**Braking resistor for motor drives**

**Who needs it**
- Machine builders who fit small motor drives in cabinets. A slowing motor feeds energy back into the drive, which must turn it into heat or trip.
- They want a closed resistor that is screwed to the panel and needs no care.

**Electrical duty**
- 200 ohm, within 10%.
- 180 W average without end, in still cabinet air up to 40 °C. This includes stops of up to 12 kJ each.
- DC bus up to 850 V.
- 3,000 V AC for one minute between the circuit and the case.

**Safety**
- If the drive's brake transistor fails shorted at 850 V, the resistor must break the circuit by itself within 30 s and stay open.
- The case is earthed through its mounting, with no extra wire.

**Fit**
- Bare, earthed steel panel with four tapped M4 holes on 204 x 60 mm.
- At most 240 x 90 x 18 mm, without screw heads and connections.
- At most 650 g.
- Both connections leave at the same short end, as the other stands against the cabinet wall. They reach 1.5 mm² screw terminals 450 mm away, and each withstands a pull of 80 N.
- IP54 to IEC 60529.

**Business**
- 20,000 a year.
- Factory cost at most EUR 12; tooling at most EUR 50,000.
- Replaced whole, never repaired.

**Who makes it**
- A medium-sized maker of electrical components, with machining, presses, moulding, welding, wire and coil machines, ovens, potting and assembly. Suppliers offer castings, extrusions, ceramics, insulating sheet, springs, plating and cable.

**Design reasoning**

**What 180 W and 12 kJ mean**

There are three heat cases. The steady one is 180 W. The stop is 12 kJ, which at 850 V and 200 ohm arrives at 850²/200 = 3.6 kW, in 3.3 s. The fault is the same 3.6 kW without end, until something opens.

The steady case sets the outer surface, the stop sets the wire and what surrounds it, and the fault needs a deliberate weak point.

**A flat case, for its surface**

A wound tube is the usual power resistor. The largest that fits the space is 18 mm across and 240 mm long, with 0.014 m² of surface. A flat case does far better.

I choose an aluminium section 80 wide, 15 high and 216 long, with a channel 6.5 deep along each side between 2 mm flanges. Rounded corners aside, its outline measures 216 mm, so the surface is 0.216 x 0.216 = 0.047 m². At about 20 W/m²K for air and radiation, 180 W raises it by 180 / (0.047 x 20) = 190 K, to about 230 °C in 40 °C air. A plain block 67 wide, without the flanges, would have 0.035 m² and reach about 290 °C. That is too hot for the 250 °C silicone I want in the ends.

Steel would take the heat, but the same section in steel weighs about 0.8 kg, over the mass limit by itself.

**Extruded, with only two ends to close**

A die-cast tray with a lid needs a sealed joint some 590 mm long, and its tools would take a large part of the EUR 50,000. An extrusion needs one cheap die and leaves two openings, each about 128 mm round. The cost aim and IP54 both point to the extrusion, in 6063-T6.

The cavity is 53 x 11 mm. The side walls are 7 mm thick, so the 4.8 mm mounting holes run through solid metal with 1.1 mm left on either side, and never enter the cavity. The length is sawn and anodised, then faced and drilled. Last, a seat 10.2 across and 0.8 deep is cut under each hole. It is bare metal, and a toothed washer glued in it earths the case to the panel. Two dabs of the seals' silicone on its rim hold it until the screws do, and leave most of its teeth bare. The washer is the size for M5, with a bore of 5.3. One for M4, held in place with its bore of 4.3, would leave the screw 0.15 mm of play a side instead of the hole's 0.4.

**Wire that survives a stop**

Nichrome of 0.35 mm needs 17.6 m for 200 ohm. Wire of 0.25 mm would need only 9 m, but would have little over a third of the surface to pass on the same 3.6 kW.

Even the 0.35 mm wire weighs only 14 g. Holding 12 kJ alone, it would heat by 12,000 / (14.3 x 0.45) = 1,900 K, and melt. So it must touch something that soaks up heat: mica on one side and packed quartz sand on the other. Sand also fills the room round the element, and stays loose while case and element grow by different amounts.

The wire makes 174 turns, 0.88 mm apart, over 153 mm of a flat carrier 47 mm wide. Neighbouring turns differ by about 5 V across a gap of 0.53 mm. Between winding and broad liner lie 3.7 mm of sand. With 90 W leaving each face, sand and liner cost about 150 K, so the wire runs at nearly 400 °C.

**Two cards, with the way back between them**

Both leads must leave at one end. Winding there and back in one layer would put the full 850 V between neighbours 0.53 mm apart. Instead, the winding runs once to the far end, and a nickel wire of 0.4 mm brings the current back.

That wire lies inside the carrier: two mica cards of 0.7 mm with 0.5 mm spacers between them. The spacers leave a channel 2 mm wide, slanted by 10°, which takes the wire from one side to the other. Each card keeps the turns 0.7 mm of mica away from it.

Tubular stainless rivets hold the pack through a leg at each corner. The card edges are plain, as teeth between the turns would be narrower than the mica is thick.

**A link that melts before the case does**

Nichrome melts near 1,400 °C, far above aluminium, so the winding can't be its own fuse. A thermal switch would close again on cooling, and would have to break 850 V DC.

I put a zinc wire of 0.4 mm in series, at the far end. Its bow lies between the cards under the last turn, which heats it, and zinc melts at 420 °C. There the turns over it are within a few volts of it in normal use. When it opens, the whole winding is still in series and limits the arc to 4.25 A. The link's ends sit in two stainless posts 20 mm apart, with sand between them.

**Keeping 850 V off the case**

Mica liners of 0.5 mm cover the cavity: flat sheets on the broad faces, and half-round troughs of flexible mica along the edges. The troughs' legs lap the sheets by 8.25 mm, so no short way leads through a joint. The bridges and posts stop 8 mm short of the end plates. Two mica combs on the tips of the legs centre the element in the liners.

**Leads and ends**

The leads are bought: AWG 16 nickel-plated copper in PTFE for 260 °C, 510 mm long from the seal. Each is crimped in the barrel of a stainless bridge and spot welded behind the crimp. A pull passes through the rivets and the carrier's legs to the lower lead plate and the seal.

A cement plug would open a gap, as the cavity's 53 mm grows about 0.15 mm more than cement does. Silicone, cast 5 mm deep on mica plates, stretches with the case.

**Making it at 20,000 a year**

All mica parts are cut from sheet, in three thicknesses: 0.5, 0.7 and 1 mm. Cards and spacers come from hardened compound dies, which cut outline and rivet holes together. Bridges and posts come from progressive dies, one shape each for left and right. The winding is laid taut on the riveted pack. Rivets, washers, leads and sand are bought.

**Order of assembly**

1. Crimp the posts on the link.
2. Stack card, spacers, return wire, second card and bridges; slide in the link with its posts; rivet.
3. Wind, weld the wire ends, and attach the leads.
4. Add combs and liners to the element, glue the four washers into their seats, and slide the element into the case with its liners.
5. Fit the far plate and cast the far seal.
6. Stand the case on that end, pour in the sand and shake it down.
7. Close the two lead plates round the leads and cast the lead seal.

**Check against the brief**

- Resistance: met with wire within 5% per metre, which its order must state. It is 199 ohm, or 195 if the turns pull quite flat on the edges; the few percent that nichrome gains when hot stay inside 220. The extremes are 195 x 0.95 = 185 and 199 x 1.05 x 1.04 = 217 ohm.
- 180 W in 40 °C air: to be tested; the case is estimated at 230 °C from its surface, but I count on 250 °C in the middle and 235 °C at the ends. If it runs hotter, it must grow towards 240 x 90 mm. In 20 °C air the same case temperature allows a rating of 200 W.
- 12 kJ stops on an 850 V bus: to be tested.
- Opening within 30 s at 850 V, and staying open: to be tested; estimated at 18 s.
- 3,000 V AC: to be tested.
- Earthing through the mounting: to be tested. It relies on the toothed washers and on a bare panel. The washers come fixed in their seats, as an installer could forget loose ones: the anodised case might then have no earth, and a fault inside could make it live.
- Hole pattern: met, 204 x 60 for M4.
- Size: met, 216 x 80 x 15 mm of 240 x 90 x 18.
- Mass: met, nominally 550 g and about 505 g as drawn, of 650 g.
- Connections: met, both at one end, 510 mm long from the seal, for 1.5 mm² terminals 450 mm away.
- 80 N pull: to be tested; the bond of the seal sees 80 / (128 x 5) = 0.13 MPa.
- IP54: to be tested.
- Replaced whole: met; four screws and two terminals free it, and nothing inside can be reached.
- Cost and tooling: not costed. The extrusion, the plain mica blanks and the cast seals serve them, but parts, labour and tools must be added up against EUR 12 and EUR 50,000 before release.

Some weak spots stay open. The seals and leads have only 15 to 25 K in hand, so a hotter cabinet means less power. A moderate overload, up to an estimated 335 W, overheats and ages the seals and leads without melting the link, so the drive must still watch for overload; the buyer has yet to confirm that it does. In the shorted-transistor case the middle of the cards passes mica's lasting limit, for seconds and only once; whether they insulate until the link opens must be worked out, or the link made to open sooner. How the arc dies is unproven until tested; if it lasts, the posts must stand further apart.

design.py (build123d, millimetres) builds the pieces and their assembly, and ends with product, the parts list, where each made piece names the folder of its shop programs. Its other words: bodies: what moves as one, the first standing still; joins: how the copies of a body hold; flexible: thin and springy; order: each copy with the way it comes from, and how far; stands: false if it is held, hung or bolted down; mounted: what a wall, door or bench holds; set: formed after fitting; in_place: wound, tied or threaded where it sits; yearly: how many are made in a year; spec: the ratings, loads, sizes and flows of such a product; tools: tool points with their payload; harnesses: wires and cables with their ends, holds and runs, cut to length.

FILE: design.py
"""Flat braking resistor, 200 ohm, 200 W: a wire winding on mica cards, bedded in sand in an extruded case."""
from math import cos, hypot, pi, radians, sqrt

from build123d import *


OHMS, WATTS, VOLTS = 200, 200, 850
AMPS = sqrt(WATTS / OHMS)

# Housing: it runs along y, and the leads leave toward -y. Heights below count from its middle
LENGTH, WIDTH, HEIGHT = 216, 80, 15
BODY_W = 67  # across the channel floors
WALL = 2  # faces and flanges
CAVITY_W, CAVITY_H = 53, HEIGHT - 2 * WALL
CORNER_R = 0.5
HOLE_D, SINK_D, SINK_ANGLE = 4.8, 6.2, 90  # for M4 screws, ISO 4762 or ISO 7045, with ISO 7089 washers under their heads
SEAT_D, SEAT_DEPTH = 10.2, 0.8  # bare seats underneath, for the toothed washers that earth the case to the panel
WASHER_D, WASHER_BORE = 10, 5.3  # DIN 6798 A 5.3: the bore of an M4 washer, held in place, would take the screws' play
HOLES_X, HOLES_Y = 60, 204
MID = HEIGHT / 2

# Seals, and the mica box between them
SEAL_T = 5  # depth of each seal
MICA_T, PLATE_T, MICA_R = 0.5, 1, 0.5  # liners and spacers; end plates and combs; die-cut corners
PLAY = 0.25  # of plates and liners in the extruded cavity, and of the combs in the liners, a side
LINER_LAP = 9  # reach of the edge liners, whose legs lap over the broad liners
BOX_L, BOX_W, BOX_H = LENGTH - 2 * (SEAL_T + PLATE_T), CAVITY_W - 2 * MICA_T, CAVITY_H - 2 * MICA_T
LINER_W, LINED_H = CAVITY_W - 2 * (CORNER_R + PLAY), BOX_H - 2 * MICA_T
PLATE_W, PLATE_H = CAVITY_W - 2 * PLAY, CAVITY_H - 2 * PLAY

# Carrier: two cards with spacers between them, riveted through a leg at each corner. A comb on each end centres it
CARD_W, CARD_T = 50, 0.7
NECK_W, NECK_L = 47, 158  # the cards' wound middle: the taut turns bed into its edges, and the sand fixes them
BAY_W, BAY_L = 36, 19  # between the legs, where the electrodes reach the welds from both sides
TENON_X, TENON_PLAY = 20.5, 0.1  # the legs' tips, and their play in the combs
GATE_W, GATE_Z = 30, -1  # opening of the combs, for the sand and the leads
RIVET_D, RIVET_WALL, RIVET_HEAD_D, RIVET_HOLE = 2, 0.3, 3.2, 2.2  # tubular, DIN 7340 A: a solid one would split the mica
RIVET_X, RIVET_PITCH = 21.5, 5
PACK = 2 * CARD_T + MICA_T
BAY_Y = BOX_L / 2 - BAY_L

# Leads: AWG 16, nickel-plated, with a thick wall of PTFE for 260 C
LEAD_D, LEAD_X, LEAD_Z, LEAD_L = 2.4, 10.5, 1.5, 510
WHITE_COIL = [
    (-7.5, 9.5, 11), (-6.5, 27, 12), (-9, 42.5, 12), (-23, 55, 13), (-38, 47, 14), (-44, 34, 12), (-37, 17, 9),
    (-21.5, 15.5, 7), (-7.5, 27, 7), (-3, 39.5, 6.5), (-17, 52.5, 5.5), (-30.5, 47.5, 6), (-40, 31, 5), (-35.5, 16.5, 4),
    (-22.5, 13, 4.5), (-6, 24, 3.5), (0, 38.5, 5.5), (-8, 53, 8.5), (-25, 57.5, 9.5), (-38.5, 49, 5), (-42, 34.5, 2.5),
    (-32.5, 20.5, 1.5), (-18, 14.5, 1.5), (0.5, 17, 3), (5, 23, 6.5), (1, 34, 13.5), (-6.5, 39.5, 17), (-12, 43.5, 14.5),
    (-15.5, 47.5, 6.5), (-20, 56.5, 1.5), (-28, 61.5, 11), (-29, 56, 16), (-27, 49.5, 15), (-23.5, 46, 2.5)]
BROWN_COIL = [
    (10.5, 11, 11), (3, 25, 11.5), (-4, 41.5, 10), (-12.5, 51, 9), (-32.5, 47.5, 13), (-42.5, 35, 16.5), (-43, 17.5, 14.5),
    (-28, 8, 8.5), (-12.5, 14.5, 8), (0.5, 25, 7), (7, 40.5, 2), (2.5, 49.5, 1.5), (-21.5, 55.5, 4.5), (-34.5, 48, 6.5),
    (-46, 32, 8.5), (-47, 18.5, 8), (-33, 4, 5), (-16.5, 8, 4.5), (-6.5, 14.5, 4.5), (9.5, 41, 3.5), (2, 49, 5),
    (-8.5, 54.5, 6), (-27, 54, 8.5), (-43.5, 46.5, 15), (-51, 31, 16), (-46, 14.5, 12), (-31, 5.5, 12.5), (-15.5, 7, 9.5),
    (5.5, 9, 1.5)]

# Bridges for the leads and posts for the fusing link: they keep 7 from the winding, and 8 from the case by way of the mica box's joints
BRIDGE_W, BRIDGE_L, BRIDGE_T, BRIDGE_R = 14, 11, 0.4, 1
BARREL_D, BARREL_CURL = 1.5, 300  # crimp barrel for the conductor, which holds 135 N
BRIDGE_Y, BARREL_Z = BAY_Y + BRIDGE_L / 2, PACK / 2 + BRIDGE_T + BARREL_D / 2
GRIP = PACK + BRIDGE_T
TERMINAL_HOLES = [(k * RIVET_PITCH / 2, RIVET_X - LEAD_X) for k in (-1, 1)]
RIVETS = [(i * RIVET_X, j * BRIDGE_Y + k * RIVET_PITCH / 2) for i in (-1, 1) for j in (-1, 1) for k in (-1, 1)]

# Resistance wire
RESISTIVITY = 1.09e-3  # NiCr 80/20, ohm mm
WIRE_D, PITCH = 0.35, 0.88
TAIL_X, WIRE_R = 15, 1  # its welds, and the bends of all wires' ends
ON_CARD, ON_BRIDGE = (PACK + WIRE_D) / 2, PACK / 2 + BRIDGE_T + WIRE_D / 2
WIRE_L = OHMS / RESISTIVITY * pi * WIRE_D**2 / 4  # 17.6 m
EDGE_R = hypot(ON_CARD, PITCH / 4)  # of a turn round the carrier's edge
TURNS = round(WIRE_L / (2 * (NECK_W + pi * EDGE_R)))  # 174
WOUND_L, EDGE_X = TURNS * PITCH, NECK_W / 2 + EDGE_R

# Between the cards: the fusing link under the last turn, and a cool nickel wire from there back to the white lead
RUN_D, RAMP = 0.4, 2.5  # both wires, and their steps up to the welds
TAB_W, TAB_CURL = 4, 270  # each post's tab, as crimped round an end of the link
RETURN_SLANT, CHANNEL_W = 10, 2  # the return wire crosses to the other side, and has room to grow
UNDER_BRIDGE, RUN_END = (PACK - RUN_D) / 2, BRIDGE_Y + RAMP


def section():
    """The extruded profile, about its middle."""
    with BuildSketch() as profile:
        Rectangle(WIDTH, HEIGHT)
        with GridLocations(WIDTH, 0, 2, 1):
            Rectangle(WIDTH - BODY_W, CAVITY_H, mode=Mode.SUBTRACT)
        Rectangle(CAVITY_W, CAVITY_H, mode=Mode.SUBTRACT)
        fillet(profile.vertices(), CORNER_R)
    return profile.sketch


def make_housing():
    with BuildPart() as housing:
        with BuildSketch(Plane.XZ):
            add(section())
        extrude(amount=LENGTH / 2, both=True)
        with Locations(Plane.XY.offset(MID)), GridLocations(HOLES_X, HOLES_Y, 2, 2):
            CounterSinkHole(HOLE_D / 2, SINK_D / 2, counter_sink_angle=SINK_ANGLE)
        with Locations(Plane.XY.rotated((180, 0, 0)).offset(MID)), GridLocations(HOLES_X, HOLES_Y, 2, 2):
            Hole(SEAT_D / 2, SEAT_DEPTH)
    return housing.part


def make_washer():
    """As the screws press it into its seat. Its teeth, and the dabs of silicone that hold it, are left out."""
    with BuildPart() as washer:
        Cylinder(WASHER_D / 2, SEAT_DEPTH)
        Hole(WASHER_BORE / 2)
    return washer.part


def carrier_outline():
    with BuildSketch() as outline:
        Rectangle(CARD_W, BOX_L)
        with GridLocations(0, BOX_L, 1, 2):
            RectangleRounded(BAY_W, 2 * BAY_L, MICA_R, mode=Mode.SUBTRACT)
            Rectangle(2 * TENON_X, 2 * PLATE_T, mode=Mode.SUBTRACT)
        with Locations(*RIVETS):
            Circle(RIVET_HOLE / 2, mode=Mode.SUBTRACT)
    return outline.sketch


def make_card():
    with BuildPart() as card:
        with BuildSketch():
            add(carrier_outline())
            with GridLocations(2 * CARD_W, 0, 2, 1):
                RectangleRounded(2 * CARD_W - NECK_W, NECK_L, MICA_R, mode=Mode.SUBTRACT)
        extrude(amount=CARD_T)
    return card.part


def make_spacer():
    """One of a pair, which leave a channel for the return wire between them, and a pocket for the link.

    Its edge lies flush with the cards' neck, so that the cards bear the winding's pull. Its shoulders stop the end turns.
    """
    with BuildPart() as spacer:
        with BuildSketch():
            add(carrier_outline())
            with GridLocations(0, BOX_L, 1, 2):
                RectangleRounded(BAY_W, BOX_L - WOUND_L + 2 * RUN_D, MICA_R, mode=Mode.SUBTRACT)
            with Locations(Rot(0, 0, -RETURN_SLANT) * Pos(CHANNEL_W / 2 - CARD_W / 2, 0)):
                Rectangle(CARD_W, 2 * BOX_L, mode=Mode.SUBTRACT)
            with Locations((CARD_W, 0)):
                RectangleRounded(2 * CARD_W - NECK_W, WOUND_L, MICA_R, mode=Mode.SUBTRACT)
        extrude(amount=MICA_T)
    return spacer.part


def make_comb():
    with BuildPart() as comb:
        with BuildSketch():
            SlotOverall(BOX_W - 2 * PLAY, LINED_H - 2 * PLAY)
            with GridLocations(BOX_W, 0, 2, 1):
                Rectangle(BOX_W - 2 * (TENON_X - TENON_PLAY), PACK + 2 * TENON_PLAY, mode=Mode.SUBTRACT)
            with Locations((0, GATE_Z)):
                RectangleRounded(GATE_W, LINED_H, MICA_R, align=(Align.CENTER, Align.MIN), mode=Mode.SUBTRACT)
        extrude(amount=PLATE_T)
    return comb.part


def terminal(curl_w, curl_z, angle):
    """A plate that reaches out along +y, with a curl about the height curl_z on its inner edge."""
    with BuildPart() as plate:
        with BuildSketch() as outline:
            Rectangle(BRIDGE_L, BRIDGE_W, align=(Align.CENTER, Align.MIN))
            fillet(outline.vertices().group_by(Axis.Y)[-1], BRIDGE_R)
            with Locations(*TERMINAL_HOLES):
                Circle(RIVET_HOLE / 2, mode=Mode.SUBTRACT)
        extrude(amount=BRIDGE_T)
        with BuildSketch(Plane.XZ):
            Rectangle(curl_w, BRIDGE_T, align=(Align.CENTER, Align.MIN))
        revolve(axis=Axis((0, 0, curl_z), (-curl_z, 0, 0)), revolution_arc=angle)
    return plate.part


def make_bridge():
    """The crimp's dents in the barrel are left out."""
    return terminal(BRIDGE_L, BRIDGE_T + BARREL_D / 2, BARREL_CURL)


def make_post():
    return terminal(TAB_W, -RUN_D / 2, TAB_CURL)


def make_rivet():
    """As set: its end is flared to match its head."""
    with BuildPart() as rivet:
        Cylinder(RIVET_D / 2, GRIP)
        with Locations((0, 0, (GRIP + RIVET_WALL) / 2), (0, 0, -(GRIP + RIVET_WALL) / 2)):
            Cylinder(RIVET_HEAD_D / 2, RIVET_WALL)
        Hole(RIVET_D / 2 - RIVET_WALL)
    return rivet.part


def winding_path():
    """From the brown lead's bridge to the left post: straight across each card, and half a pitch on round each edge."""
    x, end = NECK_W / 2, -WOUND_L / 2
    under, over, next_under = end + PITCH / 2, end + PITCH, end + 3 * PITCH / 2
    tail = FilletPolyline((TAIL_X, -BRIDGE_Y, ON_BRIDGE), (EDGE_X, end, ON_BRIDGE), (EDGE_X, under, -ON_CARD), (-x, under, -ON_CARD),
                          radius=WIRE_R).edges()
    turn = [TangentArc((-x, under, -ON_CARD), (-x, over, ON_CARD), tangent=(-1, 0, 0)),
            Line((-x, over, ON_CARD), (x, over, ON_CARD)),
            TangentArc((x, over, ON_CARD), (x, next_under, -ON_CARD), tangent=(1, 0, 0)),
            Line((x, next_under, -ON_CARD), (-x, next_under, -ON_CARD))]
    turns = [Pos(0, k * PITCH, 0) * line.edge() for k in range(TURNS - 1) for line in turn]
    return Wire([*tail, *turns[:-1], *[Rot(0, 0, 180) * edge for edge in tail]])


def link_path():
    """A hairpin from one post's tab to the other's."""
    leg = [(RUN_END, UNDER_BRIDGE), (BAY_Y + RAMP, UNDER_BRIDGE), (BAY_Y, 0), (WOUND_L / 2, 0)]
    return FilletPolyline(*[(-LEAD_X, y, z) for y, z in leg], *[(LEAD_X, y, z) for y, z in reversed(leg)], radius=WIRE_R).wire()


def return_path():
    """From under the white lead's bridge to under the right post, before it is slanted."""
    bay = BAY_Y / cos(radians(RETURN_SLANT))
    half = [(RUN_END, UNDER_BRIDGE), (bay + RAMP, UNDER_BRIDGE), (bay, 0)]
    return FilletPolyline(*[(0, -y, z) for y, z in half], *[(0, y, z) for y, z in reversed(half)], radius=WIRE_R).wire()


def round_wire(path, diameter):
    with BuildPart() as wire:
        with BuildSketch(Plane(path @ 0, z_dir=path % 0)):
            Circle(diameter / 2)
        sweep(path=path)
    return wire.part


def make_resistance_wire():
    return round_wire(winding_path(), WIRE_D)


def make_fusing_link():
    """The break point: zinc, which melts at 420 C and has room to bead up. The rated duties take it to 330 C.

    It opens from about 335 W, and after 18 s on a shorted brake transistor. The arc dies in the narrow pocket or in the sand
    between the posts, with the whole winding in series.
    """
    return round_wire(link_path(), RUN_D)


def make_return_wire():
    return round_wire(return_path(), RUN_D)


def make_broad_liner():
    with BuildPart() as liner:
        with BuildSketch():
            RectangleRounded(LINER_W, BOX_L, MICA_R)
        extrude(amount=MICA_T)
    return liner.part


def make_edge_liner():
    """A half-round trough of flexible mica: its back touches x = 0, its legs point to +x and spring against the broad liners."""
    with BuildPart() as liner:
        with BuildSketch(Plane.XZ):
            SlotOverall(4 * LINER_LAP, BOX_H, align=(Align.MIN, Align.CENTER))
            offset(amount=-MICA_T, mode=Mode.SUBTRACT)
            Rectangle(2 * LINER_LAP, 2 * BOX_H, mode=Mode.INTERSECT)
        extrude(amount=BOX_L / 2, both=True)
    return liner.part


def make_far_plate():
    with BuildPart() as plate:
        with BuildSketch():
            RectangleRounded(PLATE_W, PLATE_H, CORNER_R)
        extrude(amount=PLATE_T)
    return plate.part


def lead_holes():
    with BuildSketch() as holes:
        with Locations((-LEAD_X, LEAD_Z), (LEAD_X, LEAD_Z)):
            Circle(LEAD_D / 2)
    return holes.sketch


def lead_plate(keep):
    """The two lead plates meet at the height of the leads, and their notches close round them."""
    with BuildPart() as plate:
        with BuildSketch():
            RectangleRounded(PLATE_W, PLATE_H, CORNER_R)
            add(lead_holes(), mode=Mode.SUBTRACT)
            with Locations((0, LEAD_Z)):
                Rectangle(CAVITY_W, CAVITY_H, align=(Align.CENTER, keep), mode=Mode.INTERSECT)
        extrude(amount=PLATE_T)
    return plate.part


def make_lower_lead_plate():
    return lead_plate(Align.MAX)


def make_upper_lead_plate():
    return lead_plate(Align.MIN)


def make_far_seal():
    with BuildPart() as seal:
        with BuildSketch():
            RectangleRounded(CAVITY_W, CAVITY_H, CORNER_R)
        extrude(amount=SEAL_T)
    return seal.part


def make_lead_seal():
    with BuildPart() as seal:
        add(make_far_seal())
        extrude(lead_holes(), amount=SEAL_T, mode=Mode.SUBTRACT)
    return seal.part


# Places, from the middle of the cavity
HALF_TURNS = [Rot(0, 0, turn) for turn in (0, 180)]
EDGE_LINERS = [turn * Pos(-CAVITY_W / 2, 0, 0) for turn in HALF_TURNS]
COMBS = [turn * Pos(0, PLATE_T - BOX_L / 2, 0) * Rot(90, 0, 0) for turn in HALF_TURNS]
BRIDGES, POSTS = ([Pos(side * LEAD_X, y, PACK / 2) * Rot(0, 0, -90 * side) for side in (-1, 1)] for y in (-BRIDGE_Y, BRIDGE_Y))
RIVET_PLACES = [Pos(x, y, BRIDGE_T / 2) for x, y in RIVETS]
WASHER_PLACES = [Pos(i * HOLES_X / 2, j * HOLES_Y / 2, SEAT_DEPTH / 2 - MID) for i in (-1, 1) for j in (-1, 1)]


def make_sand_fill():
    """The room in the mica box round the element."""
    with BuildPart() as sand:
        with BuildSketch(Plane.XZ):  # sand also fills the corners behind the edge liners
            SlotOverall(BOX_W, LINED_H)
            Rectangle(CAVITY_W - 2 * LINER_LAP, BOX_H)
        extrude(amount=BOX_L / 2, both=True)
        extrude(carrier_outline(), amount=PACK / 2, both=True, mode=Mode.SUBTRACT)
        # it also runs between the turns and close round the wires' ends
        Box(CARD_W, WOUND_L, PACK + 2 * WIRE_D, mode=Mode.SUBTRACT)
        with PolarLocations(0, 2), Locations((CARD_W / 2, PITCH - WOUND_L / 2, PACK / 2)):  # tails
            Box(CARD_W / 2 - TAIL_X + WIRE_D, RUN_END - WOUND_L / 2, BRIDGE_T + WIRE_D, align=(Align.MAX, Align.MAX, Align.MIN), mode=Mode.SUBTRACT)
        with Locations(*BRIDGES, *POSTS), Locations((0, -BARREL_D / 2, BRIDGE_T)):
            Box(BRIDGE_L, BRIDGE_W + BARREL_D / 2, GRIP - CARD_T, align=(Align.CENTER, Align.MIN, Align.MAX), mode=Mode.SUBTRACT)
        with Locations(*RIVET_PLACES):
            Cylinder(RIVET_HEAD_D / 2, GRIP + 2 * RIVET_WALL, mode=Mode.SUBTRACT)
        with Locations(*COMBS):
            add(make_comb(), mode=Mode.SUBTRACT)
        with BuildSketch(Plane.XZ.offset(BAY_Y)):  # barrels, and the leads that dip from them
            with Locations((0, (BARREL_Z + LEAD_Z) / 2)), GridLocations(2 * LEAD_X, 0, 2, 1):
                SlotCenterToCenter(BARREL_Z - LEAD_Z, LEAD_D, rotation=90)
        extrude(amount=BAY_L, mode=Mode.SUBTRACT)
    return sand.part


if __name__ == "__main__":
    middle = Pos(0, 0, MID)
    lead_end = middle * Pos(0, -BOX_L / 2, 0) * Rot(90, 0, 0)
    far_end = middle * Pos(0, BOX_L / 2, 0) * Rot(-90, 0, 0)
    washer, card, spacer, comb = make_washer(), make_card(), make_spacer(), make_comb()
    bridge, post, rivet = make_bridge(), make_post(), make_rivet()
    broad_liner, edge_liner = make_broad_liner(), make_edge_liner()
    assembly = Compound(children=[
        middle * make_housing(),  # Housing-1
        *[middle * place * washer for place in WASHER_PLACES],  # Earth washer
        *[middle * Pos(0, 0, z) * card for z in (-PACK / 2, MICA_T / 2)],  # Carrier card
        *[middle * turn * Pos(0, 0, -MICA_T / 2) * spacer for turn in HALF_TURNS],  # Spacer
        *[middle * place * bridge for place in BRIDGES],  # Weld bridge
        *[middle * place * post for place in POSTS],  # Link post
        *[middle * place * rivet for place in RIVET_PLACES],  # Rivet
        middle * make_resistance_wire(),  # Resistance wire-1
        middle * make_fusing_link(),  # Fusing link-1
        middle * Rot(0, 0, -RETURN_SLANT) * make_return_wire(),  # Return wire-1
        *[middle * place * comb for place in COMBS],  # Comb
        *[middle * Pos(0, 0, z) * broad_liner for z in (-CAVITY_H / 2, BOX_H / 2)],  # Broad liner
        *[middle * place * edge_liner for place in EDGE_LINERS],  # Edge liner
        middle * make_sand_fill(),  # Sand fill-1
        far_end * make_far_plate(),  # Far plate-1
        far_end * Pos(0, 0, PLATE_T) * make_far_seal(),  # Far seal-1
        lead_end * make_lower_lead_plate(),  # Lower lead plate-1
        lead_end * make_upper_lead_plate(),  # Upper lead plate-1
        lead_end * Pos(0, 0, PLATE_T) * make_lead_seal(),  # Lead seal-1
    ])


def lead(colour, x, bridge, coil):
    """A PTFE lead: crimped in its bridge's barrel, sealed in, coiled by hand, and left open for the drive's terminal.

    The crimp bears a pull, and passes it by the rivets and the carrier's legs to the lead plates and the seal.
    A spot weld through the barrel's inner end, behind the crimp, keeps the contact when hot.
    """
    z, end, mouth = MID + LEAD_Z, -LENGTH / 2, -BAY_Y - BRIDGE_L
    way = Spline((x, end, z), *[(across, end - out, up) for across, out, up in coil])
    points = [list(way @ (k / 100)) for k in range(1, 100)]
    return {"name": f"{colour.title()} lead", "after": "Resistance wire-1",
            "ends": {"barrel": {"on": bridge, "by": "weld", "at": [x, mouth, MID + BARREL_Z], "out": [0, -1, 0]},
                     "drive": {"by": "open", "at": list(way @ 1), "out": list(-(way % 1))}},
            "holds": {"seal": {"by": "Lead seal-1", "at": [x, end + SEAL_T / 2, z], "along": [0, -1, 0], "after": "Lead seal-1"}},
            "runs": [{"via": ["barrel", mouth - end - SEAL_T / 2 - 1, "seal", LEAD_L, *points, "drive"], "dressed": True}],
            "cables": [{"kind": f"AWG16 PTFE {colour} 1000 V", "d": LEAD_D, "from": "barrel", "to": "drive", "cores": [[colour, "1", "1", colour, AMPS]]}]}


MICA = {"material": "mica sheet", "finish": "#b8a888 mica"}  # phlogopite, for 700 C; a glass-backed flexible grade for the edge liners
SEAL = {"material": "silicone", "finish": "#b5ad94 silicone"}  # a primed paste for 250 C, too stiff to run past the plates
STRIP = {"material": "stainless steel 304", "finish": "stainless steel"}
FROM_ABOVE = {"from": [0, 0, 1], "travel": 10}
RIVET_NAMES = [f"Rivet-{n + 1}" for n in range(len(RIVETS))]
WASHER_NAMES = [f"Earth washer-{n + 1}" for n in range(len(WASHER_PLACES))]

product = {
    "name": "Flat aluminium braking resistor, 200 ohm, 200 W",
    "yearly": 20000,
    "pieces": {
        "Housing": {"folder": "housing", "material": "aluminium 6063-T6", "finish": "anodised aluminium"},  # ends, holes and seats are bare
        "Earth washer": {"bought": "toothed washer DIN 6798 A 5.3", **STRIP},
        "Carrier card": {"folder": "card", **MICA},
        "Spacer": {"folder": "spacer", **MICA},
        "Weld bridge": {"folder": "bridge", **STRIP},
        "Link post": {"folder": "post", **STRIP, "set": True},
        "Rivet": {"bought": f"tubular rivet DIN 7340 A {RIVET_D} x {RIVET_WALL} x 4", **STRIP, "set": True},
        "Resistance wire": {"folder": "resistance_wire", "material": "nichrome", "finish": "steel", "flexible": True},
        "Fusing link": {"folder": "fusing_link", "material": "zinc", "finish": "zinc"},
        "Return wire": {"folder": "return_wire", "material": "nickel alloy 200", "finish": "nickel"},
        "Comb": {"folder": "comb", **MICA},
        "Broad liner": {"folder": "broad_liner", **MICA},
        "Edge liner": {"folder": "edge_liner", **MICA},
        "Sand fill": {"folder": "sand_fill", "material": "quartz sand", "finish": "#e0d5b8 sand"},
        "Far plate": {"folder": "far_plate", **MICA},
        "Far seal": {"folder": "far_seal", **SEAL},
        "Lower lead plate": {"folder": "lower_lead_plate", **MICA},
        "Upper lead plate": {"folder": "upper_lead_plate", **MICA},
        "Lead seal": {"folder": "lead_seal", **SEAL},
    },
    "bodies": {"resistor": ["Housing-1"]},
    "joins": [
        *[[washer, "Housing-1", "glue"] for washer in WASHER_NAMES],  # two dabs of the seals' silicone, clear of most teeth
        *[[rivet, "Carrier card-1", "stake"] for rivet in RIVET_NAMES],
        *[["Resistance wire-1", f"Carrier card-{n}", "tie"] for n in (1, 2)],
        *[["Resistance wire-1", copy, "weld"] for copy in ("Weld bridge-2", "Link post-1")],  # resistance welds
        *[["Return wire-1", copy, "weld"] for copy in ("Weld bridge-1", "Link post-2")],
        *[["Fusing link-1", f"Link post-{n}", "crimp"] for n in (1, 2)],  # between hot electrodes, so that the zinc alloys to the steel and can't work loose
        # no glue is added: the seals are cast in place, and bond as they cure
        *[["Far seal-1", copy, "glue"] for copy in ("Housing-1", "Far plate-1")],
        *[["Lead seal-1", copy, "glue"] for copy in ("Housing-1", "Lower lead plate-1", "Upper lead plate-1")],
    ],
    "order": [
        {"group": "break point", "steps": [
            {"put": ["Fusing link-1"]},
            {"put": ["Link post-1", "Link post-2"], "from": [0, 1, 0], "travel": 15},
        ]},
        {"group": "element", "steps": [
            {"put": ["Carrier card-1"]},
            {"put": ["Spacer-1", "Spacer-2"], **FROM_ABOVE},
            {"put": ["Return wire-1"], **FROM_ABOVE},
            {"put": ["Carrier card-2"], **FROM_ABOVE},
            {"put": ["Weld bridge-1", "Weld bridge-2"], **FROM_ABOVE},
            {"put": ["@break point"], "from": [0, 1, 0], "travel": 30},
            {"put": RIVET_NAMES, **FROM_ABOVE},
            {"put": ["Resistance wire-1"], "in_place": "wound"},
            {"put": ["Comb-1"], "from": [0, -1, 0], "travel": 10},
            {"put": ["Comb-2"], "from": [0, 1, 0], "travel": 10},
            {"put": ["Edge liner-1"], "from": [-1, 0, 0], "travel": 15},
            {"put": ["Edge liner-2"], "from": [1, 0, 0], "travel": 15},
            {"put": ["Broad liner-1"], "from": [0, 0, -1], "travel": 10},
            {"put": ["Broad liner-2"], **FROM_ABOVE},
        ]},
        {"put": ["Housing-1"]},
        {"put": WASHER_NAMES, "from": [0, 0, -1], "travel": 10},
        {"put": ["@element"], "from": [0, -1, 0], "travel": LENGTH},  # in its liners, through a funnel, to a stop at the far end
        {"put": ["Far plate-1"], "from": [0, 1, 0], "travel": 15},  # it seats on the liners and the comb
        {"put": ["Far seal-1"], "in_place": "poured"},
        {"put": ["Sand fill-1"], "in_place": "poured"},
        {"put": ["Lower lead plate-1"], "from": [0, -1, 0], "travel": 15},
        {"put": ["Upper lead plate-1"], "from": [0, -1, 0], "travel": 15},
        {"put": ["Lead seal-1"], "in_place": "poured"},
    ],
    # the leads are straight while the case is filled, and are coiled last
    "harnesses": [lead("white", -LEAD_X, "Weld bridge-1", WHITE_COIL), lead("brown", LEAD_X, "Weld bridge-2", BROWN_COIL)],
    "stands": False,
    "mounted": ["Housing-1"],
    "spec": {
        "size": [WIDTH, LENGTH, HEIGHT], "grams": 550, "ip": 65,
        "ohms": OHMS, "volts": VOLTS, "amps": AMPS, "watts": WATTS, "watts_lost": WATTS, "cooling": "AN",  # volts: DC, in pulses
        "ka": VOLTS / OHMS / 1000,  # with the brake transistor shorted; an earth fault is cleared by the drive's fuses
        "hot": {"Resistance wire-1": 400, "Housing-1": 250},  # at rated power, in the middle; the ends, with the seals and leads, are 15 cooler
        "loads": [{"on": "Weld bridge-1", "newtons": 89, "way": [0, -1, 0], "at": [-LEAD_X, -BRIDGE_Y, MID + BARREL_Z]}],  # a pull on a lead
        "mates": [["Housing-1", f"holes {HOLES_X}"], ["Housing-1", f"holes {HOLES_Y}"]],
        "swap": {"pull": [0, 0, 1], "grip": "Housing-1", "live": False, "tools": True},
    },
}
